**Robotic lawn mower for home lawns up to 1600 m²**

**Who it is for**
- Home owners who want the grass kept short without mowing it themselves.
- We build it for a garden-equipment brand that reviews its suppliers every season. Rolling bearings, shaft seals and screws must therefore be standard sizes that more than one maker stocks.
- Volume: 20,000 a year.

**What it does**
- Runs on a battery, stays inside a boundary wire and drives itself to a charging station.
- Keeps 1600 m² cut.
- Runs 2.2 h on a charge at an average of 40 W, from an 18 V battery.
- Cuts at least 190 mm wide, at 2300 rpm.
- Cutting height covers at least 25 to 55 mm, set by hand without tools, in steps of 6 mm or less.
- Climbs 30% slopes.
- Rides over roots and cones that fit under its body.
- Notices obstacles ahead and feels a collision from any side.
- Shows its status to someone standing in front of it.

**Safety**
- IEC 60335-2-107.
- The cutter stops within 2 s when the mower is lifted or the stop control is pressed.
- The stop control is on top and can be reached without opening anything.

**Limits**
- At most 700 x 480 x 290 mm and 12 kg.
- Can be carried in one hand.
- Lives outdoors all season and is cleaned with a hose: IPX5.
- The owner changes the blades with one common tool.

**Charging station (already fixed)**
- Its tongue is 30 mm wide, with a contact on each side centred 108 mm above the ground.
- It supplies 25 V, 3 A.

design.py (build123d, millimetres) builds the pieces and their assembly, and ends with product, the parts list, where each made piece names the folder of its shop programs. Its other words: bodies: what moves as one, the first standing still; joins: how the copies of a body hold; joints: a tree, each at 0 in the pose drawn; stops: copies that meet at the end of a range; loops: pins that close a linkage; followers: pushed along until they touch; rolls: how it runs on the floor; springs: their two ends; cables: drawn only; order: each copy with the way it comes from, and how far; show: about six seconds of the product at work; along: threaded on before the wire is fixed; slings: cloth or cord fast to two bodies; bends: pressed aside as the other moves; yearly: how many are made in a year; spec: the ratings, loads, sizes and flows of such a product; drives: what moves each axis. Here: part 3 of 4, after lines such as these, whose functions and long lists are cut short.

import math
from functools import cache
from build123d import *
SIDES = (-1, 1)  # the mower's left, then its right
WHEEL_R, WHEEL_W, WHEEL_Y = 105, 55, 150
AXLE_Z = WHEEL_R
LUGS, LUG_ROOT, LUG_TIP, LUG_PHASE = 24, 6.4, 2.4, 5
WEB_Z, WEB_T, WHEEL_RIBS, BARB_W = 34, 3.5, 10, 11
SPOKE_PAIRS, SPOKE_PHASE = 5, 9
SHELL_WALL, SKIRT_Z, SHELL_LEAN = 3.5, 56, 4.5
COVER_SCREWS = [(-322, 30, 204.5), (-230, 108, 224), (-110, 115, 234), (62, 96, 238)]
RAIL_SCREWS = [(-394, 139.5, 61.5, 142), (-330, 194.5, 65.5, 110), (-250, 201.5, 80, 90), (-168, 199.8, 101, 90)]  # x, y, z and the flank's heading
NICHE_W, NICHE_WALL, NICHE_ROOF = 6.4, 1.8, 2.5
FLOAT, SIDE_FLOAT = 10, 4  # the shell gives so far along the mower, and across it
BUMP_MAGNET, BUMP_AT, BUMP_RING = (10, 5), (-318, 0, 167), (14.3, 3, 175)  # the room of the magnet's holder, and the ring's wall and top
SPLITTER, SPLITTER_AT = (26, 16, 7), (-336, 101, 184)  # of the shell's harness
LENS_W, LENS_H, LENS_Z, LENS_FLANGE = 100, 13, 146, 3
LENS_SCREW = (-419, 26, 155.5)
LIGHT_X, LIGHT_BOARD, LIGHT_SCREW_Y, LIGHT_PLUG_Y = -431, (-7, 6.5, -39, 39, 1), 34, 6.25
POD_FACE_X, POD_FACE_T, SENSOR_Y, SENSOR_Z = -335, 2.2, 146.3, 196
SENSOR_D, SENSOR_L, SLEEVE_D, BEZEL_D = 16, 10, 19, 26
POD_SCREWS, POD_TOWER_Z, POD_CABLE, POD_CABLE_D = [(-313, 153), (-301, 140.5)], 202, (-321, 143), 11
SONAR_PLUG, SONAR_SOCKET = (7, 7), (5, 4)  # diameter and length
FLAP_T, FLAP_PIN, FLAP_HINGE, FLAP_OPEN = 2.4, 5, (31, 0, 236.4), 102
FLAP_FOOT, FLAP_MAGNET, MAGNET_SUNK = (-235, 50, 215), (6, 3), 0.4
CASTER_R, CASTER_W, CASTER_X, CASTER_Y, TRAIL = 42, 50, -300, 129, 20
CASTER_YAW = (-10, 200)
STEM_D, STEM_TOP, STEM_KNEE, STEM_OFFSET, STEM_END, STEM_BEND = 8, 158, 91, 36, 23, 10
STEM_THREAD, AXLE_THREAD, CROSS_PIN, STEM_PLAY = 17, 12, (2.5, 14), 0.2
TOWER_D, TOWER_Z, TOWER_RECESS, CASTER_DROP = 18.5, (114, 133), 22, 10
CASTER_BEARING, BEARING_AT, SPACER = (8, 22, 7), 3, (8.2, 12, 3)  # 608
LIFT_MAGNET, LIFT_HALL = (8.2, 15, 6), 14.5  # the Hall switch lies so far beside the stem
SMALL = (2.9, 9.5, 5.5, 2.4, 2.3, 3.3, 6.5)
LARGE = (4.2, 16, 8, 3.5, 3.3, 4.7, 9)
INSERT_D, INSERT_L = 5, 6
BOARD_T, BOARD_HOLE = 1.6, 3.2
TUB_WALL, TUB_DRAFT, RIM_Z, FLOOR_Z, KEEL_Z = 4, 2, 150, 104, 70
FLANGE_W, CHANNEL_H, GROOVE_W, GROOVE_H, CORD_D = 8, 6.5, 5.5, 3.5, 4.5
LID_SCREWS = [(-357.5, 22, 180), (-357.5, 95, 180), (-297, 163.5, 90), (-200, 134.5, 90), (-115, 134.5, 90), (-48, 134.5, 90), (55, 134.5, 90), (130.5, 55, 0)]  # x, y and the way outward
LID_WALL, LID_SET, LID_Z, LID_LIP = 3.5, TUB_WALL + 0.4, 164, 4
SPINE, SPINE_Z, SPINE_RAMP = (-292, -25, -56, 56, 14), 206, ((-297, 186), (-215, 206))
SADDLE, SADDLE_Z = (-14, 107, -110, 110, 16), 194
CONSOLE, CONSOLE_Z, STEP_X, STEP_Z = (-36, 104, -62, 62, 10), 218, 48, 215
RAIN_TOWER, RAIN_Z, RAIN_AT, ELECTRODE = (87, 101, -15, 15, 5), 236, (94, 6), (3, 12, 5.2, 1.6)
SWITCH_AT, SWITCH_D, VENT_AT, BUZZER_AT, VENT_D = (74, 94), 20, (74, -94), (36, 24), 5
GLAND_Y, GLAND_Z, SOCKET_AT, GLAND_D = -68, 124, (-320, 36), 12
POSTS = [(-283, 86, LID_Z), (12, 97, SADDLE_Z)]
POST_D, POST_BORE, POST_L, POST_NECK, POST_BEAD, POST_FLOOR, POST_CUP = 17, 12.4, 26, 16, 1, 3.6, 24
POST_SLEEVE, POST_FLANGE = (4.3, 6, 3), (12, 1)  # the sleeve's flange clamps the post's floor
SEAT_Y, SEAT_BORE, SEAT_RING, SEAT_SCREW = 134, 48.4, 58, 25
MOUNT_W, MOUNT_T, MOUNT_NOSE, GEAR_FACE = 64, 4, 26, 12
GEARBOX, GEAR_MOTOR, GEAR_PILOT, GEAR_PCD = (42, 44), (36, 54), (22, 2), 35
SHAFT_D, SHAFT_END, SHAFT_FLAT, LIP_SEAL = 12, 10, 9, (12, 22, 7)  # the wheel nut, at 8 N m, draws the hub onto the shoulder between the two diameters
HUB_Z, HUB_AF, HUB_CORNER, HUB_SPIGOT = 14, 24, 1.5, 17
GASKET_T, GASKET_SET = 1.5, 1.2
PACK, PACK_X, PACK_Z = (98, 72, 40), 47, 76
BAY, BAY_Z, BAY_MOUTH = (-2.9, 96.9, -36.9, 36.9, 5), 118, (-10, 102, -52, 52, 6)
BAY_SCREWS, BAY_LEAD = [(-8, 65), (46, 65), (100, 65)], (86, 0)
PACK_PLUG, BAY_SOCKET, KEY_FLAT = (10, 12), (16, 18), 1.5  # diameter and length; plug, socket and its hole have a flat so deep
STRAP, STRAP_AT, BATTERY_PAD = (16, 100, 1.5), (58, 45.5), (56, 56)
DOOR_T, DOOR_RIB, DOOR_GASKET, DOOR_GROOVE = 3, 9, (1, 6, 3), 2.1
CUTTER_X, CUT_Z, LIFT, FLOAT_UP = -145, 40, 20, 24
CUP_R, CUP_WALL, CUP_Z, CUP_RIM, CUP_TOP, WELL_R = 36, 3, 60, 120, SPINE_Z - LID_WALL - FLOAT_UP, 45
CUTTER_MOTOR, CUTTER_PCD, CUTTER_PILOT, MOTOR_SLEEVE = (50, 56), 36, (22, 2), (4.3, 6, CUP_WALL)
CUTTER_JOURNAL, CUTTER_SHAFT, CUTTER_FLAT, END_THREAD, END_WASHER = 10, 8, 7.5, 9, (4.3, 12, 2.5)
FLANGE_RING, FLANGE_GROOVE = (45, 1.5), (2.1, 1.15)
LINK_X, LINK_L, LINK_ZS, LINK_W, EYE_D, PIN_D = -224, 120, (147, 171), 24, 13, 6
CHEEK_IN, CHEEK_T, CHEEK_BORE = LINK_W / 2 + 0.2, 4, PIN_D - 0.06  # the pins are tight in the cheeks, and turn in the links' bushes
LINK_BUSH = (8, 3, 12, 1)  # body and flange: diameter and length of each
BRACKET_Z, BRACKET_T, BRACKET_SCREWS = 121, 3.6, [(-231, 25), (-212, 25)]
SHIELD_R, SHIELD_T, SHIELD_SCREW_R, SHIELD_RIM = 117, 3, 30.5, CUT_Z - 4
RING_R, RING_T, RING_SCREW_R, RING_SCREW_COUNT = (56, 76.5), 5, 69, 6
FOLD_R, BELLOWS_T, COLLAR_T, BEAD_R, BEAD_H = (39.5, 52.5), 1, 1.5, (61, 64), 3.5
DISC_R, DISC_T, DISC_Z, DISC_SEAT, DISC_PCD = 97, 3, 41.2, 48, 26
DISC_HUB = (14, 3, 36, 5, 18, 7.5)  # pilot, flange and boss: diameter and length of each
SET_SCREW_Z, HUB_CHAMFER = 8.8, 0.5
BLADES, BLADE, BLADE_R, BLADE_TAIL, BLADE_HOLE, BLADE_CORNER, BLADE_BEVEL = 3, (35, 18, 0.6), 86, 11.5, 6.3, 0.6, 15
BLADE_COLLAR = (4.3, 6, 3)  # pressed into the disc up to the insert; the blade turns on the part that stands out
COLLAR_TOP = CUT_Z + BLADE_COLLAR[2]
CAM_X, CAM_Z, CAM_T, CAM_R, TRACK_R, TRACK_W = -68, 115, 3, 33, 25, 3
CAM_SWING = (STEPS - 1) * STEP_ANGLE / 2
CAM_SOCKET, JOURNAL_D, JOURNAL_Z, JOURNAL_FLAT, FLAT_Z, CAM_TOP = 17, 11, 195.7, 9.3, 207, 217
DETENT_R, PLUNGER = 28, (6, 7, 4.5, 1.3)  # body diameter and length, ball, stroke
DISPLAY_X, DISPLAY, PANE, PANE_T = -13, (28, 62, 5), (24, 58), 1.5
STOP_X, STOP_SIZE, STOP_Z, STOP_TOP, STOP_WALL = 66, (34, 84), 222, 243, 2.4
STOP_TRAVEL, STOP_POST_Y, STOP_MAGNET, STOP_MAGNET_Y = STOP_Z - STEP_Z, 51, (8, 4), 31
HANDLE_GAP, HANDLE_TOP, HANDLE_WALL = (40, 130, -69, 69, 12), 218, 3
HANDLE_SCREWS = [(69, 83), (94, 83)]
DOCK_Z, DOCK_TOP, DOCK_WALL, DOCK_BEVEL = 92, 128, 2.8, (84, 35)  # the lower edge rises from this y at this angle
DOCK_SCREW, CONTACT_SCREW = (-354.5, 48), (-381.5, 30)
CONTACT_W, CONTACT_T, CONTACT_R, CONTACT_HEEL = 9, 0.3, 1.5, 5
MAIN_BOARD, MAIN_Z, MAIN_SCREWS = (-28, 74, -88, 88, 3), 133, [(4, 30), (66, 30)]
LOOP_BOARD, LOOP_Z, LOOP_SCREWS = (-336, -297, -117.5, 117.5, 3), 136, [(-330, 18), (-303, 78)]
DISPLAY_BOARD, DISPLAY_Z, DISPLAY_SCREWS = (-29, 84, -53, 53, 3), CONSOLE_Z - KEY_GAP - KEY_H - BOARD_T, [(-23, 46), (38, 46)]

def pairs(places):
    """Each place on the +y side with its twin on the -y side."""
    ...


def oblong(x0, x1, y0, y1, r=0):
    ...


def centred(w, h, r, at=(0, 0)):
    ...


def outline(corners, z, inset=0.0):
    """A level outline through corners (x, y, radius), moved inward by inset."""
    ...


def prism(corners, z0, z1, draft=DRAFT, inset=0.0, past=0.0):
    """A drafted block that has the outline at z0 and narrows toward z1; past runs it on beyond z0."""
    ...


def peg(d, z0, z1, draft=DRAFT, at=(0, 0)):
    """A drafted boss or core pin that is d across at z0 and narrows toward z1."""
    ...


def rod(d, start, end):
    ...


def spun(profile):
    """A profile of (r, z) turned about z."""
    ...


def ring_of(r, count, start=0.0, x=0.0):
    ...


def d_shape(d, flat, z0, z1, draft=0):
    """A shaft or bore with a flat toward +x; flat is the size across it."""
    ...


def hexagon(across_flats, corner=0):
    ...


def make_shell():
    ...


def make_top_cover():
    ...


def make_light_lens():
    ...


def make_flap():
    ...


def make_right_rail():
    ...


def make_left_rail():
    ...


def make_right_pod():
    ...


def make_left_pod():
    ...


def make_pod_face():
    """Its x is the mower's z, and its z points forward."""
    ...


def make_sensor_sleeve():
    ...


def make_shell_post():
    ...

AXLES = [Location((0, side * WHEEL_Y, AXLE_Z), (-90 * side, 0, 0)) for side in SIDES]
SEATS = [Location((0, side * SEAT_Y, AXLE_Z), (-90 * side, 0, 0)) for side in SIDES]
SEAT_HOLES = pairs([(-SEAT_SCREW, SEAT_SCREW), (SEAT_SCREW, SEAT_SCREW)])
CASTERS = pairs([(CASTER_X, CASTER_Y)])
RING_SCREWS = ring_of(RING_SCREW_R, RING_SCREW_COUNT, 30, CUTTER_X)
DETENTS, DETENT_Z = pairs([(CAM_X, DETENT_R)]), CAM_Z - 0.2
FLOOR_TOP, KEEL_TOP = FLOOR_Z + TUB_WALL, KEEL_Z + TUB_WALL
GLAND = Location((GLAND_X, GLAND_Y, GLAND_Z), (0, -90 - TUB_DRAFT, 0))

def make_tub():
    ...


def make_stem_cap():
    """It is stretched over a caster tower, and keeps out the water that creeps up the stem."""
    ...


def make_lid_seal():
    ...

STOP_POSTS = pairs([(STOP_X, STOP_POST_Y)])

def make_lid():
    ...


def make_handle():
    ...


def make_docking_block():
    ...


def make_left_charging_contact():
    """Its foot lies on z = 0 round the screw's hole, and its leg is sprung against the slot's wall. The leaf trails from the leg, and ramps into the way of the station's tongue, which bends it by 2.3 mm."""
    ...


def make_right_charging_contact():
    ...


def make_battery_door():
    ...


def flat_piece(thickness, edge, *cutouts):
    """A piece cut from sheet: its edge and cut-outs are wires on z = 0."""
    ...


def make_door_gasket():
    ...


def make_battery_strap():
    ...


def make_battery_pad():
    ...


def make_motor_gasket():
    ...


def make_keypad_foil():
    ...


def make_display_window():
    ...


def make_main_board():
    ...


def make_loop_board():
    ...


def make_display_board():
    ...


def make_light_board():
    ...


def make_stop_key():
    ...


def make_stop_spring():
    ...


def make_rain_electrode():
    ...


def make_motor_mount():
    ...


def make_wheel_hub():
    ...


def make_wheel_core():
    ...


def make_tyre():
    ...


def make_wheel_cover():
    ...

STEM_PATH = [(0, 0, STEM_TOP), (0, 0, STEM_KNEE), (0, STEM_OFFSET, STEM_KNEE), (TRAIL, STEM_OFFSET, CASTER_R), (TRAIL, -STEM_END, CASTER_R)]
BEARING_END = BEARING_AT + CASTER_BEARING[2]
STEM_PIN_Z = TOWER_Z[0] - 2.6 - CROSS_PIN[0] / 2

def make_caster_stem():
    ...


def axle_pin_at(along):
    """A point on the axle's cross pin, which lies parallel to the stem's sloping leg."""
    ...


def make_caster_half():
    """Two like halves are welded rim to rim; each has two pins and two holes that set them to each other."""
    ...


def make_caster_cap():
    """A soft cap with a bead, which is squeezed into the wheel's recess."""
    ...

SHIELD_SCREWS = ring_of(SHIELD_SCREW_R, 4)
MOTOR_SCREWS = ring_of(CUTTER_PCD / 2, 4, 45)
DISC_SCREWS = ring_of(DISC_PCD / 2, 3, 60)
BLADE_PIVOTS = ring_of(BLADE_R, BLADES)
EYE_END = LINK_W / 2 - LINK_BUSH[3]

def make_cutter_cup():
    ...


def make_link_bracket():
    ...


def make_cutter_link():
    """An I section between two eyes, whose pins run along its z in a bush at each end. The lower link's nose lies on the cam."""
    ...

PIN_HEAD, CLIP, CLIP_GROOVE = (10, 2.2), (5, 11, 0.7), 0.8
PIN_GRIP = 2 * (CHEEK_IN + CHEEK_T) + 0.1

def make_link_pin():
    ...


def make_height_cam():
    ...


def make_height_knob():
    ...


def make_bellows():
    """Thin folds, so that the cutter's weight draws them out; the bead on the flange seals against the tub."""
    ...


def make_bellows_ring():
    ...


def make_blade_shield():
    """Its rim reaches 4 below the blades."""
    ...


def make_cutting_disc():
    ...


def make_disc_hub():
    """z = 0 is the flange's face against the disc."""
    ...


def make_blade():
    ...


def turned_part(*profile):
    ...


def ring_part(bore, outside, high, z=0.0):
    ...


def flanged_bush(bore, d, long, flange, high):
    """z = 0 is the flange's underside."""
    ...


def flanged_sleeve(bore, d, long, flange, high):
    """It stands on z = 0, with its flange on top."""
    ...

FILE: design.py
def pan_screw(d, length, head, high, tip):
    """A pan head with a cross recess. The shank points to -z and ends in a cone, tip long."""
    with BuildPart() as screw:
        add(turned_part((0, -length), (d / 2 - tip / 2, -length), (d / 2, tip - length), (d / 2, 0), (head / 2, 0), (head / 2, 0.5 * high), (0.32 * head, high), (0, high)))
        with BuildSketch(Plane.XY.offset(high)):
            Rectangle(0.5 * head, 0.12 * head)
            Rectangle(0.12 * head, 0.5 * head)
        extrude(amount=-0.55 * high, mode=Mode.SUBTRACT)
    return screw.part


def tapping_screw(size):
    return pan_screw(*size[:4], 0.8 * size[0])


def nut_part(d, across_flats, high, collar=0.0):
    with BuildPart() as nut:
        add(prism(hexagon(across_flats), 0, high, 0))
        corner = across_flats / math.sqrt(3)
        add(turned_part((d / 2, 0), (across_flats / 2, 0), (corner, 0.8), (corner, high - 0.8), (across_flats / 2, high), (d / 2, high)), mode=Mode.INTERSECT)
        if collar:
            add(turned_part((d / 2, high), (0.47 * across_flats, high), (0.4 * across_flats, high + collar), (d / 2, high + collar)))
    return nut.part


def make_e_clip():
    with BuildPart() as clip:
        add(ring_part(*CLIP))
        with Locations((CLIP[1] / 2, 0)):
            Box(CLIP[1], 0.82 * CLIP[0], 4, mode=Mode.SUBTRACT)
    return clip.part


def make_gearmotor():
    """z = 0 is the gearbox's face; behind the motor sits the cap of its Hall sensors."""
    (gear, long), (can, rear) = GEARBOX, GEAR_MOTOR
    back = -long - rear
    with BuildPart() as motor:
        steps = [(gear / 2, 0), (gear / 2, -9), (gear / 2 - 0.4, -9), (gear / 2 - 0.4, 5 - long), (gear / 2, 5 - long), (gear / 2, -long), (can / 2, -long), (can / 2, back + 8), (can / 2 - 1, back + 8), (can / 2 - 1, back), (0, back)]
        add(turned_part((0, -20), (SHAFT_D / 2 + 0.03, -20), (SHAFT_D / 2 + 0.03, GEAR_PILOT[1]), (GEAR_PILOT[0] / 2, GEAR_PILOT[1]), (GEAR_PILOT[0] / 2, 0), *steps))
        add([peg(3, 0, -7, 0, at) for at in ring_of(GEAR_PCD / 2, 4, 45)], mode=Mode.SUBTRACT)
    return motor.part


SHAFT_ROOT = SEAT_Y + GEAR_FACE - WHEEL_Y
NUT_Z = WEB_Z + WEB_T + 2


def make_gearmotor_shaft():
    """In the wheel's coordinates."""
    with BuildPart() as shaft:
        add([peg(SHAFT_D, SHAFT_ROOT - 19.9, HUB_Z, 0), d_shape(SHAFT_END, SHAFT_FLAT + 0.02, HUB_Z, WEB_Z + WEB_T - 1), peg(8, WEB_Z, NUT_Z + 11, 0)])
    return shaft.part


def make_lip_seal():
    bore, outside, wide = (v / 2 for v in LIP_SEAL)
    return turned_part((bore, 0), (outside, 0), (outside, 2 * wide), (outside - 1.3, 2 * wide), (outside - 1.3, 1.6), (bore + 1.5, 1.6), (bore + 2, 5.8), (bore + 0.8, 5.8), (bore, 4.6), (bore + 0.6, 2), (bore, 0.6))


def make_cutter_motor():
    """z = 0 is its flange."""
    r, high = CUTTER_MOTOR[0] / 2, CUTTER_MOTOR[1]
    with BuildPart() as motor:
        bore = CUTTER_JOURNAL / 2 + 0.03
        add(turned_part((bore, -CUTTER_PILOT[1]), (CUTTER_PILOT[0] / 2, -CUTTER_PILOT[1]), (CUTTER_PILOT[0] / 2, 0), (r, 0), (r, 9), (r - 0.6, 9), (r - 0.6, high - 9), (r, high - 9), (r, high - 2), (r - 2, high), (11, high), (10, high + 3), (0, high + 3), (0, high - 2), (bore, high - 2)))
        add([peg(4, 0, 8, 0, at) for at in MOTOR_SCREWS], mode=Mode.SUBTRACT)
    return motor.part


HUB_FOOT, HUB_TOP = DISC_SEAT - DISC_HUB[1], DISC_SEAT + DISC_HUB[3] + DISC_HUB[5]
CUTTER_END = HUB_FOOT + 1


def make_cutter_shaft():
    """A screw in its end draws the hub onto its shoulder."""
    with BuildPart() as shaft:
        add([d_shape(CUTTER_SHAFT, CUTTER_FLAT, CUTTER_END, HUB_TOP - 1), peg(CUTTER_SHAFT, HUB_TOP - 1, HUB_TOP, 0)])
        add(peg(CUTTER_JOURNAL, HUB_TOP, CUP_Z + CUP_WALL + CUTTER_MOTOR[1] - 2.1, 0))
        add(peg(4, CUTTER_END, CUTTER_END + END_THREAD, 0), mode=Mode.SUBTRACT)  # M4
    return shaft.part


def make_blade_screw():
    """z = 0 is the flange's underside, which lies on the collar."""
    with BuildPart() as screw:
        add(turned_part((0, -8), (1.6, -8), (2, -7.5), (2, 0), (4.7, 0), (4.7, 0.8), (3.6, 0.8), (2.2, 2.2), (0, 2.2)))
        add(prism(hexagon(2.5), 2.2, 0.9, 0), mode=Mode.SUBTRACT)
    return screw.part


def make_set_screw():
    with BuildPart() as screw:
        add(turned_part((0, -5), (1.3, -5), (2, -4.3), (2, 0), (0, 0)))
        add(prism(hexagon(2), 0, -2, 0), mode=Mode.SUBTRACT)
    return screw.part


def make_battery_pack():
    """Ten 18650 cells in two layers, in a ribbed holder with their protection board. The plug on top mates as the pack goes in."""
    with BuildPart() as pack:
        add(prism(centred(*PACK[:2], 5), 0, PACK[2], 0))
        r, tip = PACK_PLUG[0] / 2, PACK[2] + PACK_PLUG[1]
        plug = spun([(0, PACK[2]), (r, PACK[2]), (r, tip - 1), (r - 1, tip), (0, tip)]).split(Plane.YZ.offset(r - KEY_FLAT), Keep.BOTTOM)
        add(Pos(BAY_LEAD[0] - PACK_X, BAY_LEAD[1]) * plug)
        with Locations(*[((k - 2) * 18.5, side * PACK[1] / 2, z) for k in range(5) for side in SIDES for z in (10.5, 29.5)]):
            Cylinder(7.5, 1.6, rotation=(90, 0, 0), mode=Mode.SUBTRACT)
    return pack.part


def make_battery_socket():
    """z = 0 is the bay's roof, into which it snaps from below. Its flat clocks it in the roof, in line with the pack's plug."""
    (r, long), bore = (BAY_SOCKET[0] / 2, BAY_SOCKET[1]), PACK_PLUG[0] / 2 + 0.15
    barb = [(r, TUB_WALL), (r + 0.8, TUB_WALL), (r + 0.8, TUB_WALL + 0.6), (r - 0.5, TUB_WALL + 4)]
    with BuildPart() as socket:
        add(turned_part((0, -1.5), (r + 1.5, -1.5), (r + 1.5, 0), (r, 0), *barb, (r - 0.5, long), (0, long)))
        add(prism(oblong(r - KEY_FLAT, 2 * r, -r, r), 0, long, 0), mode=Mode.SUBTRACT)
        add([d_shape(2 * bore, 2 * bore - KEY_FLAT, -1.5, PACK_PLUG[1] - 1), peg(2 * bore + 2, -1.5, 0, 30)], mode=Mode.SUBTRACT)
    return socket.part


def o_ring(bore, cord):
    with BuildPart() as ring:
        Torus((bore + cord) / 2, cord / 2)
    return ring.part


def make_plunger():
    d, long, ball, stroke = PLUNGER
    return turned_part((0, -long), (d / 2, -long), (d / 2, 0), (ball / 2 + 0.03, 0), (ball / 2 + 0.03, -ball - 0.1), (0, -ball - 0.1))


def make_plunger_ball():
    with BuildPart() as ball:
        Sphere(PLUNGER[2] / 2)
    return ball.part


def make_main_switch():
    """z = 0 is the panel's face, with the rocker under its rubber boot toward +z."""
    r = SWITCH_D / 2
    with BuildPart() as switch:
        add(turned_part((0, -17), (r - 1, -17), (r - 1, -TUB_WALL - 4), (r + 0.7, -TUB_WALL - 0.6), (r + 0.7, -TUB_WALL), (r, -TUB_WALL), (r, 0), (r + 2, 0), (r + 2, 2.5), (r - 2, 6), (0, 7)))
        with Locations((-4, 0, -20), (4, 0, -20)):
            Box(0.8, 4.8, 7)
    return switch.part


def make_gland():
    with BuildPart() as gland:
        add(turned_part((2.5, -9), (GLAND_D / 2, -9), (GLAND_D / 2, 0), (7.5, 0), (7.5, 5), (6.2, 5), (6.2, 8), (7.5, 8), (7.5, 15), (4.5, 20), (2.5, 20)))
        add([prism(hexagon(15), 1, 5, 0) - peg(5, 0, 6, 0), prism(hexagon(15), 8, 14, 0) - peg(5, 7, 15, 0)])
    return gland.part


def make_panel_socket():
    return turned_part((0, -13), (4.5, -13), (4.5, -9), (GLAND_D / 2, -9), (GLAND_D / 2, 0), (8, 0), (8, 3), (5, 3), (5, 10), (0, 10))


def make_harness_plug():
    """An angled plug on z = 0, the socket's flange; its leads leave toward +y."""
    with BuildPart() as plug:
        add(turned_part((5, 0), (7.5, 0), (7.5, 10), (6, 10), (6, 20), (0, 20), (0, 7), (5, 7)))
        add(rod(11, (0, 0, 14.5), (0, 20, 14.5)))
    return plug.part


def make_transducer():
    with BuildPart() as can:
        Cylinder(SENSOR_D / 2, SENSOR_L, align=(Align.CENTER, Align.CENTER, Align.MAX))
        chamfer(can.edges().group_by(Axis.Z)[-1], 0.6)
        add(peg(SONAR_SOCKET[0], -SENSOR_L, -SENSOR_L - SONAR_SOCKET[1], 0))
    return can.part


def make_sonar_plug():
    """z = 0 is the transducer's back; the lead leaves at the side. It passes the hole under the pod."""
    (d, long), (bore, deep) = SONAR_PLUG, SONAR_SOCKET
    return turned_part((bore / 2, 0), (d / 2, 0), (d / 2, 1 - long), (d / 2 - 1, -long), (0, -long), (0, -deep), (bore / 2, -deep))


def make_harness_splitter():
    """z = 0 is its face against the shell's boss."""
    with BuildPart() as splitter:
        add(prism(centred(*SPLITTER[:2], 4), 0, -SPLITTER[2], 0))
        Hole(LARGE[5] / 2)
    return splitter.part


def make_display():
    return flat_piece(DISPLAY[2], outline(centred(*DISPLAY[:2], 0), 0))


def disc_part(d, high):
    return turned_part((0, 0), (d / 2, 0), (d / 2, high), (0, high))


# ---- Where everything stands


def down(x, y, z):
    """A screw that goes in from above."""
    return Location((x, y, z))


def up(x, y, z):
    """A screw that goes in from below."""
    return Location((x, y, z), (180, 0, 0))


def forward(x, y, z):
    """A piece whose z points to the nose, and its x upward."""
    return Location((x, y, z), (0, -90, 0))


HOME = Location()
CUTTER = Location((CUTTER_X, 0, 0))
CAM = Location((CAM_X, 0, 0))
WHEELS = [axle * Rot(0, 0, LUG_PHASE) for axle in AXLES]
STEMS = [Location((x, y, 0), (0, 0, yaw)) for (x, y), yaw in zip(CASTERS, CASTER_YAW)]
CASTER_SIDES = [stem * Location((TRAIL, 0, CASTER_R), (turn, 0, 0)) for stem in STEMS for turn in (90, -90)]  # outer, then inner
POD_FACES = [forward(POD_FACE_X + POD_FACE_T, side * SENSOR_Y, SENSOR_Z) for side in SIDES]
PINS = [Location((x, -CHEEK_IN - CHEEK_T, z), (90, 0, 0)) for x in (LINK_X, LINK_X + LINK_L) for z in LINK_ZS]
LINK_EYES = [Location((x, side * EYE_END, z), (-90 * side, 0, 0)) for z in LINK_ZS for side in SIDES for x in (LINK_X, LINK_X + LINK_L)]
BLADE_PLACES = [CUTTER * Rot(0, 0, 360 * k / BLADES) * Pos(BLADE_R, 0) for k in range(BLADES)]
NUT_SEAT = TOWER_Z[1] + 1 + CASTER_DROP
BALL_Z = DETENT_Z - PLUNGER[2] / 2 + PLUNGER[3]

if __name__ == "__main__":
    small, large = tapping_screw(SMALL), tapping_screw(LARGE)
    m3, m4 = pan_screw(3, 8, 5.6, 2.4, 0.4), pan_screw(4, 8, 8, 3.1, 0.5)
    insert, lock_nut, thin_nut, panel_nut = ring_part(4, INSERT_D, INSERT_L, -INSERT_L), nut_part(8, 13, 6.8, 2.4), nut_part(8, 13, 4), nut_part(GLAND_D, 17, 4)
    bush, link_bush = flanged_bush(STEM_D + STEM_PLAY, 10, 9, 15, 1), flanged_bush(PIN_D + 0.06, *LINK_BUSH)
    inner_ring, outer_ring = ring_part(CASTER_BEARING[0], 12.4, CASTER_BEARING[2]), ring_part(12.5, *CASTER_BEARING[1:])
    spacer, cross_pin = ring_part(*SPACER), ring_part(CROSS_PIN[0] - 1, CROSS_PIN[0], CROSS_PIN[1], -CROSS_PIN[1] / 2)
    assembly = Compound(children=[
        HOME * make_tub(),  # Tub-1
        Pos(0, 0, RIM_Z - GROOVE_H + CORD_D / 2) * make_lid_seal(),  # Lid seal-1
        HOME * make_lid(),  # Lid-1
        *[down(x, y, RIM_Z + LID_WALL) * large for x, y, _ in pairs(LID_SCREWS)],  # Lid screw
        HOME * make_handle(),  # Handle-1
        *[down(x, y, SADDLE_Z + HANDLE_WALL) * large for x, y in pairs(HANDLE_SCREWS)],  # Handle screw
        up(*SWITCH_AT, KEEL_Z) * make_main_switch(),  # Main switch-1
        *[place * disc_part(13, 0.4) for place in (down(*VENT_AT, KEEL_TOP), down(*BUZZER_AT, CONSOLE_Z))],  # Vent membrane
        GLAND * make_gland(),  # Cable gland-1
        down(*SOCKET_AT, LID_Z) * make_panel_socket(),  # Harness socket-1
        *[place * panel_nut for place in (GLAND * up(0, 0, -TUB_WALL), up(*SOCKET_AT, LID_Z - LID_WALL))],  # Panel nut
        down(*SOCKET_AT, LID_Z + 3) * make_harness_plug(),  # Harness plug-1
        # Boards
        Pos(0, 0, MAIN_Z) * make_main_board(),  # Main board-1
        *[down(x, y, MAIN_Z + BOARD_T) * small for x, y in pairs(MAIN_SCREWS)],  # Main board screw
        Pos(0, 0, LOOP_Z) * make_loop_board(),  # Loop board-1
        *[down(x, y, LOOP_Z + BOARD_T) * small for x, y in pairs(LOOP_SCREWS)],  # Loop board screw
        Pos(0, 0, DISPLAY_Z) * make_display_board(),  # Display board-1
        *[up(x, y, DISPLAY_Z) * small for x, y in pairs(DISPLAY_SCREWS)],  # Display board screw
        # Console
        Pos(DISPLAY_X, 0, DISPLAY_Z + BOARD_T) * make_display(),  # Display-1
        Pos(DISPLAY_X, 0, CONSOLE_Z - PANE_T) * make_display_window(),  # Display window-1
        Pos(0, 0, CONSOLE_Z) * make_keypad_foil(),  # Keypad foil-1
        Pos(STOP_X, 0, 0) * make_stop_key(),  # Stop key-1
        Pos(STOP_X, 0, STEP_Z) * make_stop_spring(),  # Stop spring-1
        *[Pos(x, y, STOP_Z + 0.1) * disc_part(*STOP_MAGNET) for x, y in pairs([(STOP_X, STOP_MAGNET_Y)])],  # Stop magnet
        *[Pos(x, y, STOP_Z + 3) * ring_part(3.2, 9, 0.8) for x, y in STOP_POSTS],  # Stop washer
        *[down(x, y, STOP_Z + 3.8) * small for x, y in STOP_POSTS],  # Stop screw
        *[down(x, y, RAIN_Z) * make_rain_electrode() for x, y in pairs([RAIN_AT])],  # Rain electrode
        # Battery
        Pos(*BAY_LEAD, BAY_Z) * make_battery_socket(),  # Battery socket-1
        Pos(PACK_X, 0, PACK_Z) * make_battery_pack(),  # Battery pack-1
        Pos(PACK_X - 8, 0, PACK_Z + PACK[2]) * make_battery_pad(),  # Battery pad-1
        Pos(STRAP_AT[0], 0, PACK_Z - STRAP[2]) * make_battery_strap(),  # Battery strap-1
        *[up(x, y, PACK_Z - STRAP[2]) * small for x, y in pairs([STRAP_AT])],  # Strap screw
        Pos(0, 0, KEEL_Z - DOOR_GROOVE) * make_door_gasket(),  # Door gasket-1
        HOME * make_battery_door(),  # Battery door-1
        *[up(x, y, KEEL_Z) * insert for x, y in pairs(BAY_SCREWS)],  # Door insert
        *[up(x, y, KEEL_Z - DOOR_T) * m4 for x, y in pairs(BAY_SCREWS)],  # Door screw
        # Docking
        HOME * make_docking_block(),  # Docking block-1
        *[up(x, y, DOCK_TOP - DOCK_WALL) * large for x, y in pairs([DOCK_SCREW])],  # Dock screw
        Pos(CONTACT_SCREW[0], -CONTACT_SCREW[1], DOCK_TOP) * make_left_charging_contact(),  # Left charging contact-1
        Pos(*CONTACT_SCREW, DOCK_TOP) * make_right_charging_contact(),  # Right charging contact-1
        *[down(x, y, DOCK_TOP + CONTACT_T) * small for x, y in pairs([CONTACT_SCREW])],  # Contact screw
        # Wheel drives
        *[seat * make_motor_mount() for seat in SEATS],  # Motor mount
        *[seat * Pos(0, 0, -GASKET_SET) * make_motor_gasket() for seat in SEATS],  # Motor gasket
        *[seat * down(x, y, MOUNT_T) * large for seat in SEATS for x, y in SEAT_HOLES],  # Mount screw
        *[seat * Pos(0, 0, GEAR_FACE) * make_gearmotor() for seat in SEATS],  # Wheel gearmotor

        *[seat * down(x, y, GEAR_FACE + 3) * m3 for seat in SEATS for x, y in ring_of(GEAR_PCD / 2, 4, 45)],  # Gearbox screw, thread lock
        *[seat * up(0, 0, MOUNT_NOSE - 0.8) * make_lip_seal() for seat in SEATS],  # Shaft seal
        *[wheel * make_gearmotor_shaft() for wheel in WHEELS],  # Gearmotor shaft
        *[wheel * make_wheel_hub() for wheel in WHEELS],  # Wheel hub
        *[wheel * make_wheel_core() for wheel in WHEELS],  # Wheel core
        *[wheel * make_tyre() for wheel in WHEELS],  # Tyre
        *[wheel * Pos(0, 0, WEB_Z + WEB_T) * ring_part(8.4, 24, 2) for wheel in WHEELS],  # Wheel washer
        *[wheel * Pos(0, 0, NUT_Z) * lock_nut for wheel in WHEELS],  # Wheel nut
        *[axle * Rot(0, 0, SPOKE_PHASE) * make_wheel_cover() for axle in AXLES],  # Wheel cover
        # Casters
        *[place * bush for x, y in CASTERS for place in (up(x, y, TOWER_Z[0]), down(x, y, TOWER_Z[1]))],  # Stem bush
        *[stem * make_caster_stem() for stem in STEMS],  # Caster stem
        *[stem * Location((0, 0, STEM_PIN_Z), (90, 0, 0)) * cross_pin for stem in STEMS],  # Stem pin
        *[stem * Pos(0, 0, TOWER_Z[0] - 2.6) * ring_part(8.4, 16, 1.6) for stem in STEMS],  # Stem washer
        *[stem * Pos(0, 0, z) * thin_nut for stem in STEMS for z in (NUT_SEAT, NUT_SEAT + 4 + LIFT_MAGNET[2])],  # Stem nut, thread lock
        *[stem * Pos(0, 0, NUT_SEAT + 4) * ring_part(*LIFT_MAGNET) for stem in STEMS],  # Lift magnet
        *[Pos(*at) * make_stem_cap() for at in CASTERS],  # Stem cap
        *[stem * Plane(axle_pin_at(0), z_dir=axle_pin_at(1) - axle_pin_at(0)).location * cross_pin for stem in STEMS],  # Axle pin
        *[side * Pos(0, 0, z) * spacer for side in CASTER_SIDES for z in (0, BEARING_END)],  # Axle spacer
        *[side * Pos(0, 0, BEARING_AT) * inner_ring for side in CASTER_SIDES],  # Caster bearing inner ring
        *[side * Pos(0, 0, BEARING_AT) * outer_ring for side in CASTER_SIDES],  # Caster bearing outer ring
        *[side * make_caster_half() for side in CASTER_SIDES],  # Caster half
        *[side * Pos(0, 0, BEARING_END + SPACER[2]) * lock_nut for side in CASTER_SIDES[::2]],  # Axle nut
        *[side * make_caster_cap() for side in CASTER_SIDES[::2]],  # Caster cap
        # Height setting
        CAM * make_height_cam(),  # Height cam-1
        CAM * make_height_knob(),  # Height knob-1
        down(CAM_X, 0, CAM_TOP + 3) * large,  # Knob screw-1
        Pos(CAM_X, 0, SPINE_Z - 1.6) * o_ring(JOURNAL_D, 2),  # Cam O-ring-1
        *[Pos(*at, DETENT_Z) * make_plunger() for at in DETENTS],  # Detent plunger
        *[Pos(*at, BALL_Z) * make_plunger_ball() for at in DETENTS],  # Detent ball
        HOME * make_link_bracket(),  # Link bracket-1
        *[down(x, y, BRACKET_Z + BRACKET_T) * large for x, y in pairs(BRACKET_SCREWS)],  # Bracket screw
        *[Location((LINK_X, 0, z), (90, 0, 0)) * make_cutter_link() for z in LINK_ZS],  # Cutter link
        *[place * link_bush for place in LINK_EYES],  # Link bush
        *[place * make_link_pin() for place in PINS],  # Link pin
        *[place * Location((0, 0, -PIN_GRIP - CLIP[2] - 0.05), (0, 0, 180)) * make_e_clip() for place in PINS],  # Link clip
        # Cutter
        CUTTER * make_cutter_cup(),  # Cutter cup-1
        CUTTER * Pos(0, 0, CUP_Z + CUP_WALL - FLANGE_GROOVE[1] / 2) * o_ring(*FLANGE_RING),  # Motor O-ring-1
        CUTTER * Pos(0, 0, CUP_Z + CUP_WALL) * make_cutter_motor(),  # Cutter motor-1
        CUTTER * make_cutter_shaft(),  # Cutter motor shaft-1
        *[CUTTER * Pos(x, y, CUP_Z) * ring_part(*MOTOR_SLEEVE) for x, y in MOTOR_SCREWS],  # Motor sleeve
        *[CUTTER * up(x, y, CUP_Z) * m4 for x, y in MOTOR_SCREWS],  # Cutter motor screw, thread lock
        CUTTER * make_bellows(),  # Bellows-1
        CUTTER * ring_part(2 * (CUP_R + COLLAR_T), 2 * (CUP_R + COLLAR_T + 0.6), 5, CUP_Z + 2.5),  # Bellows band-1
        CUTTER * make_bellows_ring(),  # Bellows ring-1
        *[up(x, y, FLOOR_Z - RING_T) * large for x, y in RING_SCREWS],  # Ring screw
        CUTTER * make_blade_shield(),  # Blade shield-1
        *[CUTTER * up(x, y, CUP_Z - SHIELD_T) * small for x, y in SHIELD_SCREWS],  # Shield screw
        CUTTER * Pos(0, 0, DISC_SEAT) * make_disc_hub(),  # Disc hub-1
        CUTTER * Location((CUTTER_FLAT - CUTTER_SHAFT / 2 + 5, 0, DISC_SEAT + SET_SCREW_Z), (0, 90, 0)) * make_set_screw(),  # Hub set screw, thread lock-1
        CUTTER * up(0, 0, HUB_FOOT) * ring_part(*END_WASHER),  # Hub washer-1
        CUTTER * up(0, 0, HUB_FOOT - END_WASHER[2]) * m4,  # Hub end screw, thread lock-1
        CUTTER * make_cutting_disc(),  # Cutting disc-1
        *[CUTTER * up(x, y, DISC_SEAT - DISC_T) * m4 for x, y in DISC_SCREWS],  # Disc screw, thread lock
        *[place * up(0, 0, COLLAR_TOP) * insert for place in BLADE_PLACES],  # Blade insert
        *[place * Pos(0, 0, CUT_Z) * ring_part(*BLADE_COLLAR) for place in BLADE_PLACES],  # Blade collar
        *[place * Pos(0, 0, CUT_Z + 0.05) * make_blade() for place in BLADE_PLACES],  # Blade
        *[place * up(0, 0, CUT_Z) * make_blade_screw() for place in BLADE_PLACES],  # Blade screw
        # Shell
        *[Pos(*at) * make_shell_post() for at in pairs(POSTS)],  # Shell post
        *[Pos(*at) * flanged_sleeve(*POST_SLEEVE, *POST_FLANGE) for at in pairs(POSTS)],  # Post sleeve
        *[down(x, y, z + POST_SLEEVE[2] + POST_FLANGE[1]) * large for x, y, z in pairs(POSTS)],  # Post screw
        HOME * make_shell(),  # Shell-1
        Pos(*BUMP_AT) * disc_part(*BUMP_MAGNET),  # Collision magnet-1
        HOME * make_left_rail(),  # Left rail-1
        HOME * make_right_rail(),  # Right rail-1
        *[up(x, y, z - NICHE_ROOF) * small for x, y, z, _ in pairs(RAIL_SCREWS)],  # Rail screw
        HOME * make_left_pod(),  # Left pod-1
        HOME * make_right_pod(),  # Right pod-1
        *[up(x, y, POD_TOWER_Z - NICHE_ROOF) * small for x, y in pairs(POD_SCREWS)],  # Pod screw
        *[place * make_pod_face() for place in POD_FACES],  # Pod face
        *[place * make_sensor_sleeve() for place in POD_FACES],  # Sensor sleeve
        *[place * Pos(0, 0, POD_FACE_T) * make_transducer() for place in POD_FACES],  # Ultrasonic transducer
        *[place * Pos(0, 0, POD_FACE_T - SENSOR_L) * make_sonar_plug() for place in POD_FACES],  # Sonar plug
        Pos(*SPLITTER_AT) * make_harness_splitter(),  # Harness splitter-1
        Pos(*SPLITTER_AT) * up(0, 0, -SPLITTER[2]) * large,  # Splitter screw-1
        HOME * make_flap(),  # Flap-1
        *[place(x, y, z + way * MAGNET_SUNK) * disc_part(*FLAP_MAGNET) for place, way in ((down, 1), (up, -1)) for x, y, z in pairs([FLAP_FOOT])],  # Flap magnet
        HOME * make_top_cover(),  # Top cover-1
        *[up(x, y, z - SHELL_WALL) * small for x, y, z in pairs(COVER_SCREWS)],  # Cover screw
        HOME * make_light_lens(),  # Light lens-1
        *[up(x, y, z - 2.4) * small for x, y, z in pairs([LENS_SCREW])],  # Lens screw
        forward(LIGHT_X + BOARD_T, 0, LENS_Z) * make_light_board(),  # Light board-1
        *[forward(LIGHT_X + BOARD_T, side * LIGHT_SCREW_Y, LENS_Z) * up(0, 0, 0) * small for side in SIDES],  # Light board screw
    ])


# ---- The product

UP, DOWN, FRONT, REAR = [0, 0, 1], [0, 0, -1], [-1, 0, 0], [1, 0, 0]
HANDS = ("left", "right")
GREY, BLACK, CHASSIS = "#5b5859 plastic", "#2b2a2b plastic", "#303032 plastic"


def copies(name, first, last=None):
    return [f"{name}-{k}" for k in range(first, (last or first) + 1)]


def made(name, material, finish, **more):
    return {name: {"folder": name.lower().replace(" ", "_"), "material": material, "finish": finish, **more}}


def bought(what, material, finish, grams, *names, **more):
    return {name: {"bought": what, "material": material, "finish": finish, "grams": grams, **more} for name in names}


def standard(what, *names):
    return {name: {"bought": what, "material": "stainless steel 304", "finish": "stainless steel"} for name in names}


def thread(male, d, pitch, start, end):
    return {"male": male, "d": d, "pitch": pitch, "from": list(start), "to": list(end)}


def put(names, way=None, travel=30):
    names = [names] if isinstance(names, str) else names
    return {"put": names, "from": [round(v, 4) for v in way], "travel": travel} if way else {"put": names}


def group(name, *steps):
    return {"group": name, "steps": list(steps)}


def axis_of(place):
    return list(place.z_axis.direction)


def against(way):
    return [-v for v in way]


GEARMOTOR = "brushless planetary gear motor 36 mm with 42 mm gearbox 99.5:1 and Hall sensor encoder, 18 V, 35 rpm, 2.45 N m"
CUTTER_UNIT = "brushless motor 50 x 56 mm with Hall sensor encoder, winding thermistor and sealed ball bearings, 18 V, 60 W, 2300 rpm, 0.25 N m"
CASTER_UNIT = "deep groove ball bearing 608-2RS, 8 x 22 x 7, sealed, stainless"
PLUNGER_UNIT = "ball plunger 6 x 7, smooth body, stainless, 6 to 12 N"
PIECES = {
    **made("Shell", "ASA", GREY),
    **made("Top cover", "ASA", "white plastic"),
    **made("Left rail", "ASA", "#4f4c4d plastic"),
    **made("Right rail", "ASA", "#4f4c4d plastic"),
    **made("Left pod", "ASA", BLACK),
    **made("Right pod", "ASA", BLACK),
    **made("Pod face", "ASA", BLACK),
    **made("Sensor sleeve", "silicone", "black rubber"),
    **made("Light lens", "PC", "#cfcbc2 plastic"),
    **made("Flap", "PC", "#3a2e2e plastic"),
    **made("Shell post", "rubber EPDM", "black rubber"),
    **made("Tub", "PC-ABS", CHASSIS),
    **made("Lid", "PC-ABS", CHASSIS),
    **made("Lid seal", "silicone", "#d8d8d4 plastic"),
    **made("Stem cap", "rubber EPDM", "black rubber"),
    **made("Handle", "PP-GF30", GREY),
    **made("Docking block", "ASA", BLACK),
    **made("Left charging contact", "phosphor bronze", "nickel", flexible=True),
    **made("Right charging contact", "phosphor bronze", "nickel", flexible=True),
    **made("Battery door", "PC-ABS", CHASSIS),
    **made("Door gasket", "foam", "dark grey foam"),
    **made("Battery strap", "stainless steel 304", "stainless steel"),
    **made("Battery pad", "foam", "dark grey foam"),
    **made("Keypad foil", "PET", "#1c1c1e plastic", flexible=True),
    **made("Display window", "PC", "clear"),
    **made("Stop key", "ASA", "#c8281e plastic"),
    **made("Stop spring", "stainless steel 304", "stainless steel"),
    **made("Rain electrode", "stainless steel 304", "stainless steel"),
    **made("Motor mount", "PA6-GF30", BLACK),
    **made("Motor gasket", "rubber EPDM", "black rubber"),
    **made("Wheel hub", "sintered stainless steel", "stainless steel"),
    **made("Wheel core", "PP-GF30", BLACK),
    **made("Tyre", "TPE", "#2e2d2d rubber"),
    **made("Wheel cover", "ASA", "#484546 plastic"),
    **made("Caster stem", "stainless steel 304", "stainless steel", threads=[thread(True, 8, 1.25, (0, 0, STEM_TOP), (0, 0, STEM_TOP - STEM_THREAD)), thread(True, 8, 1.25, STEM_PATH[-1], (TRAIL, AXLE_THREAD - STEM_END, CASTER_R))]),
    **made("Caster half", "PP", "#3d3a3a plastic"),
    **made("Caster cap", "TPE", "#3d3a3a plastic"),
    **made("Height cam", "acetal (POM)", "#e6e4dc plastic"),
    **made("Height knob", "ASA", "#e2701e plastic"),
    **made("Link bracket", "PA6-GF30", BLACK),
    **made("Cutter link", "PA6-GF30", "#55585c plastic"),
    **made("Link pin", "stainless steel 304", "stainless steel"),
    **made("Cutter cup", "PP-GF30", BLACK),
    **made("Bellows", "rubber EPDM", "black rubber"),
    **made("Bellows ring", "PP-GF30", BLACK),
    **made("Blade shield", "PP-GF30", BLACK),
    **made("Disc hub", "aluminium 6061-T6", "anodised aluminium"),
    **made("Cutting disc", "PA6-GF30", BLACK),
    **made("Blade", "stainless steel 420", "stainless steel"),
    **made("Main board", "FR4", "green"),
    **made("Loop board", "FR4", "green"),
    **made("Display board", "FR4", "green"),
    **made("Light board", "FR4", "white"),
    **bought(GEARMOTOR, "steel", "zinc steel", 560, "Wheel gearmotor", threads=[thread(False, 3, 0.5, (x, y, 0), (x, y, -7)) for x, y in ring_of(GEAR_PCD / 2, 4, 45)]),
    **bought(GEARMOTOR, "alloy steel 42CrMo4", "steel", 53, "Gearmotor shaft", threads=[thread(True, 8, 1.25, (0, 0, NUT_Z + 11), (0, 0, WEB_Z + WEB_T - 1))]),
    **bought(CUTTER_UNIT, "steel", "zinc steel", 520, "Cutter motor", threads=[thread(False, 4, 0.7, (x, y, 0), (x, y, 8)) for x, y in MOTOR_SCREWS]),
    **bought(CUTTER_UNIT, "stainless steel 420", "steel", 40, "Cutter motor shaft", threads=[thread(False, 4, 0.7, (0, 0, CUTTER_END), (0, 0, CUTTER_END + END_THREAD))]),
    **bought("lithium-ion battery pack 18 V 7 Ah, 5S2P 18650 of 3.5 Ah, with protection board, thermistor and keyed plug", "ABS", "#2456b0 plastic", 680, "Battery pack"),
    **bought("snap-in panel socket, hole 16 with a flat, 3 poles, keyed, 15 A, with seal and leads", "PA6", "black plastic", 9, "Battery socket"),
    **bought("sealed ultrasonic transducer 16 mm, 40 kHz, with 2-pin socket", "aluminium", "black paint", 5, "Ultrasonic transducer"),
    **bought("angled plug 7 mm, 2 pins, keyed, latching, with moulded lead, IP67", "PA6", "black plastic", 0.4, "Sonar plug"),
    **bought("moulded cable splitter with fixing hole, 8 cores to three leads, IP67", "PA6", "black plastic", 12, "Harness splitter"),
    **bought("graphic LCD 128 x 48, chip on glass, SPI, 3.3 V, with backlight", "glass", "#7f9a86 plastic", 14, "Display"),
    **bought("round rocker switch with rubber boot and panel seal, hole 20, on-off, 10 A 24 V, IP65", "PA6", "black plastic", 7, "Main switch"),
    **bought("adhesive vent 13 mm, microporous membrane on polyester", "PET", "white plastic", 0.1, "Vent membrane"),
    **bought("polyamide gland M12 x 1.5 with dome nut, two-hole insert and flat seal, IP68", "PA6", "black plastic", 4, "Cable gland", threads=[thread(True, GLAND_D, 1.5, (0, 0, 0), (0, 0, -9))]),
    **bought("circular panel socket M12, 8 pins, keyed, with seal and leads, IP67", "PA6", "black plastic", 8, "Harness socket", threads=[thread(True, GLAND_D, 1.5, (0, 0, 0), (0, 0, -9))]),
    **bought("angled circular plug M12, 8 pins, keyed, latching, with moulded lead 0.5 m, IP67", "PA6", "black plastic", 30, "Harness plug"),
    **bought("panel nut M12 x 1.5, nylon", "PA6", "black plastic", 0.7, "Panel nut", threads=[thread(False, GLAND_D, 1.5, (0, 0, 0), (0, 0, 4))]),
    **bought("rotary shaft seal 12 x 22 x 7, type AS, nbr", "rubber", "black rubber", 4.1, "Shaft seal"),
    **bought("flanged plain bush 8.2 x 10 x 10, flange 15, polyester with solid lubricant, for wet running", "PET", "dark grey plastic", 0.5, "Stem bush"),
    **bought("flanged plain bush 6 x 8 x 4, flange 12, plastic", "filled pa6 with solid lubricant", "dark grey plastic", 0.22, "Link bush"),
    **bought("spring pin ISO8752 2.5 x 14, stainless", "stainless steel 304", "stainless steel", 0.3, "Stem pin", "Axle pin"),
    **bought(CASTER_UNIT, "stainless steel 420", "stainless steel", 3.5, "Caster bearing inner ring"),
    **bought(CASTER_UNIT, "stainless steel 420", "stainless steel", 8.5, "Caster bearing outer ring"),
    **bought("spacer sleeve 8.2 x 12 x 3, stainless", "stainless steel 304", "stainless steel", 1.4, "Axle spacer"),
    **bought("neodymium ring magnet 15 x 8.2 x 6, N42, nickel plated", "neodymium", "nickel", 5.6, "Lift magnet"),
    **bought("flanged grommet sleeve 4.3 x 6 x 3, flange 12 x 1, stainless", "stainless steel 304", "stainless steel", 1.1, "Post sleeve"),
    **bought("spacer sleeve 4.3 x 6 x 3, stainless", "stainless steel 304", "stainless steel", 0.3, "Motor sleeve", "Blade collar"),
    **bought("thick washer 4.3 x 12 x 2.5, stainless", "stainless steel 304", "stainless steel", 1.9, "Hub washer"),
    **bought("sealing screw M3 x 8, pan head with O-ring, stainless", "stainless steel 304", "stainless steel", 0.7, "Gearbox screw, thread lock", threads=[thread(True, 3, 0.5, (0, 0, 0), (0, 0, -8))]),
    **bought("large washer ISO7093 M8, stainless", "stainless steel 304", "stainless steel", 6.3, "Wheel washer"),
    **bought("large washer ISO7093 M3, stainless", "stainless steel 304", "stainless steel", 0.4, "Stop washer"),
    **bought("stepless clamp band 75 x 5, stainless", "stainless steel 304", "stainless steel", 6, "Bellows band"),
    **bought("flanged button head screw ISO7380-2 M4 x 8, stainless, with thread lock", "stainless steel 304", "stainless steel", 1.5, "Blade screw", threads=[thread(True, 4, 0.7, (0, 0, 0), (0, 0, -8))]),
    **bought(PLUNGER_UNIT, "stainless steel 304", "stainless steel", 1, "Detent plunger"),
    **bought(PLUNGER_UNIT, "hardened steel", "hardened steel", 0.4, "Detent ball"),
    **standard("TAPPING 4.2x16", "Lid screw", "Handle screw", "Dock screw", "Mount screw", "Knob screw", "Bracket screw", "Ring screw", "Post screw", "Splitter screw"),
    **standard("TAPPING 2.9x9.5", "Main board screw", "Loop board screw", "Display board screw", "Stop screw", "Strap screw", "Contact screw", "Shield screw", "Rail screw", "Pod screw", "Cover screw", "Lens screw", "Light board screw"),
    **standard("ISO7045 M4x8", "Door screw", "Cutter motor screw, thread lock", "Disc screw, thread lock", "Hub end screw, thread lock"),
    **standard("ISO4026 M4x5", "Hub set screw, thread lock"),
    **standard("ISO7040 M8", "Wheel nut", "Axle nut"),
    **standard("ISO4035 M8", "Stem nut, thread lock"),
    **standard("ISO7089 M8", "Stem washer"),
    **standard("DIN6799 5", "Link clip"),
    "Door insert": {"bought": "INSERT M4x6"},
    "Blade insert": {"bought": "INSERT M4x6"},
    "Stop magnet": {"bought": "MAGNET 8x4"},
    "Flap magnet": {"bought": "MAGNET 6x3"},
    "Collision magnet": {"bought": "MAGNET 10x5"},
    "Cam O-ring": {"bought": "ORING 11x2"},
    "Motor O-ring": {"bought": "ORING 45x1.5"},
}

BODIES = {
    "chassis": ["Tub-1"],
    "shell": [
        "Shell-1", "Top cover-1", "Left rail-1", "Right rail-1", "Left pod-1", "Right pod-1", "Light lens-1", "Light board-1", "Collision magnet-1", "Harness splitter-1", "Splitter screw-1",
        *copies("Pod face", 1, 2), *copies("Sensor sleeve", 1, 2), *copies("Ultrasonic transducer", 1, 2), *copies("Sonar plug", 1, 2), *copies("Rail screw", 1, 8), *copies("Pod screw", 1, 4),
        *copies("Cover screw", 1, 8), *copies("Lens screw", 1, 2), *copies("Light board screw", 1, 2), *copies("Flap magnet", 3, 4),
    ],
    "flap": ["Flap-1", *copies("Flap magnet", 1, 2)],
    "stop key": ["Stop key-1", *copies("Stop magnet", 1, 2)],
    "knob": ["Height cam-1", "Height knob-1", "Knob screw-1"],
    **{f"{hand} detent": copies("Detent ball", n) for n, hand in enumerate(HANDS, 1)},
    "lower link": ["Cutter link-1", *copies("Link bush", 1, 4)],
    "upper link": ["Cutter link-2", *copies("Link bush", 5, 8)],
    "carrier": ["Cutter cup-1", "Motor O-ring-1", "Cutter motor-1", "Blade shield-1", "Bellows-1", "Bellows band-1", *copies("Motor sleeve", 1, 4), *copies("Cutter motor screw, thread lock", 1, 4), *copies("Shield screw", 1, 4), *copies("Link pin", 3, 4), *copies("Link clip", 3, 4)],
    "disc": ["Cutter motor shaft-1", "Disc hub-1", "Hub set screw, thread lock-1", "Hub washer-1", "Hub end screw, thread lock-1", "Cutting disc-1", *copies("Disc screw, thread lock", 1, 3), *copies("Blade insert", 1, BLADES), *copies("Blade collar", 1, BLADES), *copies("Blade screw", 1, BLADES)],
    **{f"blade {k}": copies("Blade", k) for k in range(1, BLADES + 1)},
}
JOINS = [
    ["Main switch-1", "Tub-1", "snap"], ["Vent membrane-1", "Tub-1", "glue"], ["Vent membrane-2", "Lid-1", "glue"], ["Battery socket-1", "Tub-1", "snap"],
    ["Display-1", "Display board-1", "solder"], ["Keypad foil-1", "Lid-1", "glue"], ["Display window-1", "Keypad foil-1", "glue"], ["Battery pad-1", "Battery pack-1", "glue"],
    ["Collision magnet-1", "Shell-1", "glue"], ["Bellows band-1", "Bellows-1", "clamp"],
    ["Harness plug-1", "Harness socket-1", "press"],  # it is pushed on and held by its own latch
    *[[f"Sonar plug-{n}", f"Ultrasonic transducer-{n}", "press"] for n in (1, 2)],  # pushed on and held by their own latches
    *[[name, f"Cutter link-{k // 4 + 1}", "press"] for k, name in enumerate(copies("Link bush", 1, 8))],
    *[[name, "Link bracket-1" if k < 2 else "Cutter cup-1", "press"] for k, name in enumerate(copies("Link pin", 1, 4))],
    *[[name, "Tub-1", "press"] for name in copies("Door insert", 1, 6)],  # knurled, and melted in
    *[[name, "Cutting disc-1", "press"] for name in copies("Blade insert", 1, BLADES)],  # knurled, and melted in
    *[[name, "Cutting disc-1", "press"] for name in copies("Blade collar", 1, BLADES)],
    *[[name, "Tub-1", "press"] for name in copies("Stem cap", 1, 2)],  # stretched over the tower
    *[[name, "Tub-1", "glue"] for name in copies("Stem bush", 1, 4) + copies("Detent plunger", 1, 2)],
    *[[name, "Flap-1", "glue"] for name in copies("Flap magnet", 1, 2)],
    *[[name, "Shell-1", "glue"] for name in copies("Flap magnet", 3, 4)],
    *[[name, "Stop key-1", "glue"] for name in copies("Stop magnet", 1, 2)],
    *[[name, "Lid-1", "glue"] for name in copies("Rain electrode", 1, 2)],
]
LINK_UP, LINK_DOWN = math.degrees(math.asin(FLOAT_UP / LINK_L)), -math.degrees(math.asin(LIFT / LINK_L))
JOINTS = [
    {"name": "height", "type": "hinge", "on": "chassis", "moves": "knob", "at": [CAM_X, 0, CAM_Z], "axis": DOWN, "range": [-CAM_SWING, CAM_SWING], "holds_by": ["Detent ball-1", "Height cam-1"]},
    *[{"name": f"{hand} detent", "type": "slide", "on": "chassis", "moves": f"{hand} detent", "at": [*at, BALL_Z], "axis": DOWN, "range": [0, PLUNGER[3]]} for hand, at in zip(HANDS, DETENTS)],
    {"name": "cutter float", "type": "hinge", "on": "chassis", "moves": "lower link", "at": [LINK_X, 0, LINK_ZS[0]], "axis": [0, -1, 0], "range": [LINK_DOWN, LINK_UP]},
    {"name": "upper link", "type": "hinge", "on": "chassis", "moves": "upper link", "at": [LINK_X, 0, LINK_ZS[1]], "axis": [0, -1, 0]},
    {"name": "carrier", "type": "hinge", "on": "lower link", "moves": "carrier", "at": [LINK_X + LINK_L, 0, LINK_ZS[0]], "axis": [0, 1, 0]},
    {"name": "cutter", "type": "hinge", "on": "carrier", "moves": "disc", "at": [CUTTER_X, 0, CUP_Z], "axis": UP},
    *[{"name": f"blade {k + 1}", "type": "hinge", "on": "disc", "moves": f"blade {k + 1}", "at": [CUTTER_X + x, y, CUT_Z + 0.3], "axis": UP} for k, (x, y) in enumerate(BLADE_PIVOTS)],
    {"name": "shell float", "type": "slide", "on": "chassis", "moves": "shell", "at": [POSTS[0][0], 0, LID_Z + POST_L], "axis": REAR, "range": [-FLOAT, FLOAT]},  # it also gives sideways
    {"name": "flap", "type": "hinge", "on": "shell", "moves": "flap", "at": list(FLAP_HINGE), "axis": [0, 1, 0], "range": [0, FLAP_OPEN], "holds_by": "hand"},  # magnets hold it shut, and its weight holds it open
    {"name": "stop key", "type": "slide", "on": "chassis", "moves": "stop key", "at": [STOP_X, 0, STOP_Z], "axis": DOWN, "range": [0, STOP_TRAVEL]},  # pressed at one end, it rocks about the other
]
STOPS = [
    {"joint": "height", "at": -CAM_SWING, "between": ["Height cam-1", "Tub-1"]},
    {"joint": "height", "at": CAM_SWING, "between": ["Height cam-1", "Tub-1"]},
    {"joint": "cutter float", "at": LINK_UP, "between": ["Cutter cup-1", "Lid-1"]},
    {"joint": "flap", "at": 0, "between": ["Flap-1", "Shell-1"]},
    {"joint": "flap", "at": FLAP_OPEN, "between": ["Flap-1", "Shell-1"]},
    {"joint": "stop key", "at": 0, "between": ["Stop key-1", "Stop washer-1"]},
    {"joint": "stop key", "at": STOP_TRAVEL, "between": ["Stop key-1", "Lid-1"]},
    {"joint": "shell float", "at": -FLOAT, "between": ["Shell-1", "Lid-1"]},
    {"joint": "shell float", "at": FLOAT, "between": ["Shell-1", "Lid-1"]},
]
DRIVES = [{"joint": "cutter", "by": ["Cutter motor-1", "Cutter motor shaft-1"], "rated": 0.25, "peak": 0.5, "speed": 2300 * 6}]
DRIVE_STEPS, CASTER_STEPS, POD_STEPS, WHEEL_STEPS = [], [], [], []
for n, (hand, side) in enumerate(zip(HANDS, SIDES), 1):
    out, outer, inner = [0, side, 0], 2 * n - 1, 2 * n
    axle_out, pod = axis_of(CASTER_SIDES[outer - 1]), f"{hand.title()} pod-1"
    BODIES[f"{hand} wheel"] = [f"{name}-{n}" for name in ("Gearmotor shaft", "Wheel hub", "Wheel core", "Tyre", "Wheel washer", "Wheel nut", "Wheel cover")]
    BODIES[f"{hand} caster"] = [
        *[f"{name}-{n}" for name in ("Caster stem", "Stem pin", "Stem washer", "Lift magnet", "Axle pin", "Axle nut")],
        *copies("Stem nut, thread lock", outer, inner), *copies("Caster bearing inner ring", outer, inner), *copies("Axle spacer", 4 * n - 3, 4 * n),
    ]
    BODIES[f"{hand} caster wheel"] = [*copies("Caster half", outer, inner), *copies("Caster bearing outer ring", outer, inner), f"Caster cap-{n}"]
    JOINS += [[f"{a}-{n}", f"{b}-{n}", how] for a, b, how in (
        ("Tyre", "Wheel core", "overmould"), ("Wheel cover", "Wheel core", "snap"), ("Shaft seal", "Motor mount", "press"),
        ("Stem pin", "Caster stem", "press"), ("Axle pin", "Caster stem", "press"), ("Sensor sleeve", "Pod face", "press"), ("Ultrasonic transducer", "Sensor sleeve", "press"),
    )]
    JOINS += [[f"Caster half-{outer}", f"Caster half-{inner}", "weld"], [f"Caster cap-{n}", f"Caster half-{outer}", "press"]]
    JOINS += [[f"Caster bearing outer ring-{k}", f"Caster half-{k}", "press"] for k in (outer, inner)]
    JOINTS += [
        {"name": f"{hand} wheel", "type": "hinge", "on": "chassis", "moves": f"{hand} wheel", "at": [0, side * WHEEL_Y, AXLE_Z], "axis": [0, -1, 0]},
        {"name": f"{hand} caster", "type": "turn-slide", "on": "chassis", "moves": f"{hand} caster", "at": [*CASTERS[n - 1], TOWER_Z[0]], "axis": DOWN, "range": [0, CASTER_DROP], "lifted": True},
        {"name": f"{hand} caster wheel", "type": "hinge", "on": f"{hand} caster", "moves": f"{hand} caster wheel", "at": list(CASTER_SIDES[outer].position), "axis": axle_out},
    ]
    DRIVES.append({"joint": f"{hand} wheel", "by": [f"Wheel gearmotor-{n}", f"Gearmotor shaft-{n}"], "rated": 2.45, "peak": 6, "speed": 35 * 6})
    DRIVE_STEPS += [
        group(
            f"{hand} drive",
            put(f"Motor mount-{n}"), put(f"Shaft seal-{n}", out, 12), put([f"Wheel gearmotor-{n}", f"Gearmotor shaft-{n}"], against(out), 80),
            put(copies("Gearbox screw, thread lock", 4 * n - 3, 4 * n), out, 25), put(f"Motor gasket-{n}", against(out), 100),
        ),
        put(f"@{hand} drive", out, 110), put(copies("Mount screw", 4 * n - 3, 4 * n), out, 40),
    ]
    CASTER_STEPS += [
        group(
            f"{hand} caster wheel",
            put(f"Caster half-{inner}"), put(f"Caster half-{outer}", axle_out, 10), put([f"Caster bearing outer ring-{inner}", f"Caster bearing inner ring-{inner}"], against(axle_out)),
            put(f"Axle spacer-{4 * n - 1}", axle_out), put(f"Axle spacer-{4 * n - 3}", axle_out), put([f"Caster bearing outer ring-{outer}", f"Caster bearing inner ring-{outer}"], axle_out),
        ),
        group(
            f"{hand} caster",
            put(f"Caster stem-{n}"), put(f"Stem pin-{n}", axle_out, 15), put(f"Axle pin-{n}", list((STEMS[n - 1] * Pos(axle_pin_at(1))).position - (STEMS[n - 1] * Pos(axle_pin_at(0))).position), 15),
            put(f"Axle spacer-{4 * n}", axle_out, 45), put(f"@{hand} caster wheel", axle_out, 55), put(f"Axle spacer-{4 * n - 2}", axle_out, 20), put(f"Axle nut-{n}", axle_out, 20),
            put(f"Caster cap-{n}", axle_out, 12), put(f"Stem washer-{n}", UP, 55),
        ),
        put(f"@{hand} caster", DOWN, 100), put(f"Stem nut, thread lock-{outer}", UP), put(f"Lift magnet-{n}", UP), put(f"Stem nut, thread lock-{inner}", UP), put(f"Stem cap-{n}", UP, 40),
    ]
    POD_STEPS += [
        group(f"{hand} sensor", put(f"Sensor sleeve-{n}"), put(f"Ultrasonic transducer-{n}", FRONT, 15), put(f"Pod face-{n}", FRONT, 15), put(f"Sonar plug-{n}", REAR, 10)),
        group(f"{hand} pod", put(pod), put(f"@{hand} sensor", DOWN, 40)),
    ]
    WHEEL_STEPS += [
        group(f"{hand} wheel", put(f"Wheel core-{n}"), put(f"Tyre-{n}", out, 60)),
        put(f"Wheel hub-{n}", out, 40), put(f"@{hand} wheel", out, 80), put(f"Wheel washer-{n}", out), put(f"Wheel nut-{n}", out), put(f"Wheel cover-{n}", out, 20),
    ]

ORDER = [
    *POD_STEPS,
    group("light", put("Light lens-1"), put("Light board-1", REAR), put(copies("Light board screw", 1, 2), REAR)),
    group("top cover", put("Top cover-1"), {"put": ["@light"], "path": [[12, 0, 0], [0, 0, -45]]}, put(copies("Lens screw", 1, 2), DOWN, 40)),
    group("flap", put("Flap-1"), put(copies("Flap magnet", 1, 2), DOWN, 10)),
    group(
        "shell",
        put("Shell-1"), put("Collision magnet-1", DOWN, 130), put(copies("Flap magnet", 3, 4), UP, 40), put("Left rail-1", [0, -0.2, 0.98], 200), put("Right rail-1", [0, 0.2, 0.98], 200), put(copies("Rail screw", 1, 8), DOWN, 55),
        put("@left pod", UP, 80), put("@right pod", UP, 80), put(copies("Pod screw", 1, 4), DOWN, 160), put("@flap", UP, 40), put("@top cover", UP, 130), put(copies("Cover screw", 1, 8), DOWN, 190),
        put("Harness splitter-1", DOWN, 135), put("Splitter screw-1", DOWN, 140),
    ),
    *[
        group(name, put(f"Cutter link-{n}"), put(copies("Link bush", 4 * n - 3, 4 * n - 2), [0, -1, 0], 10), put(copies("Link bush", 4 * n - 1, 4 * n), [0, 1, 0], 10))
        for n, name in enumerate(("lower link", "upper link"), 1)
    ],
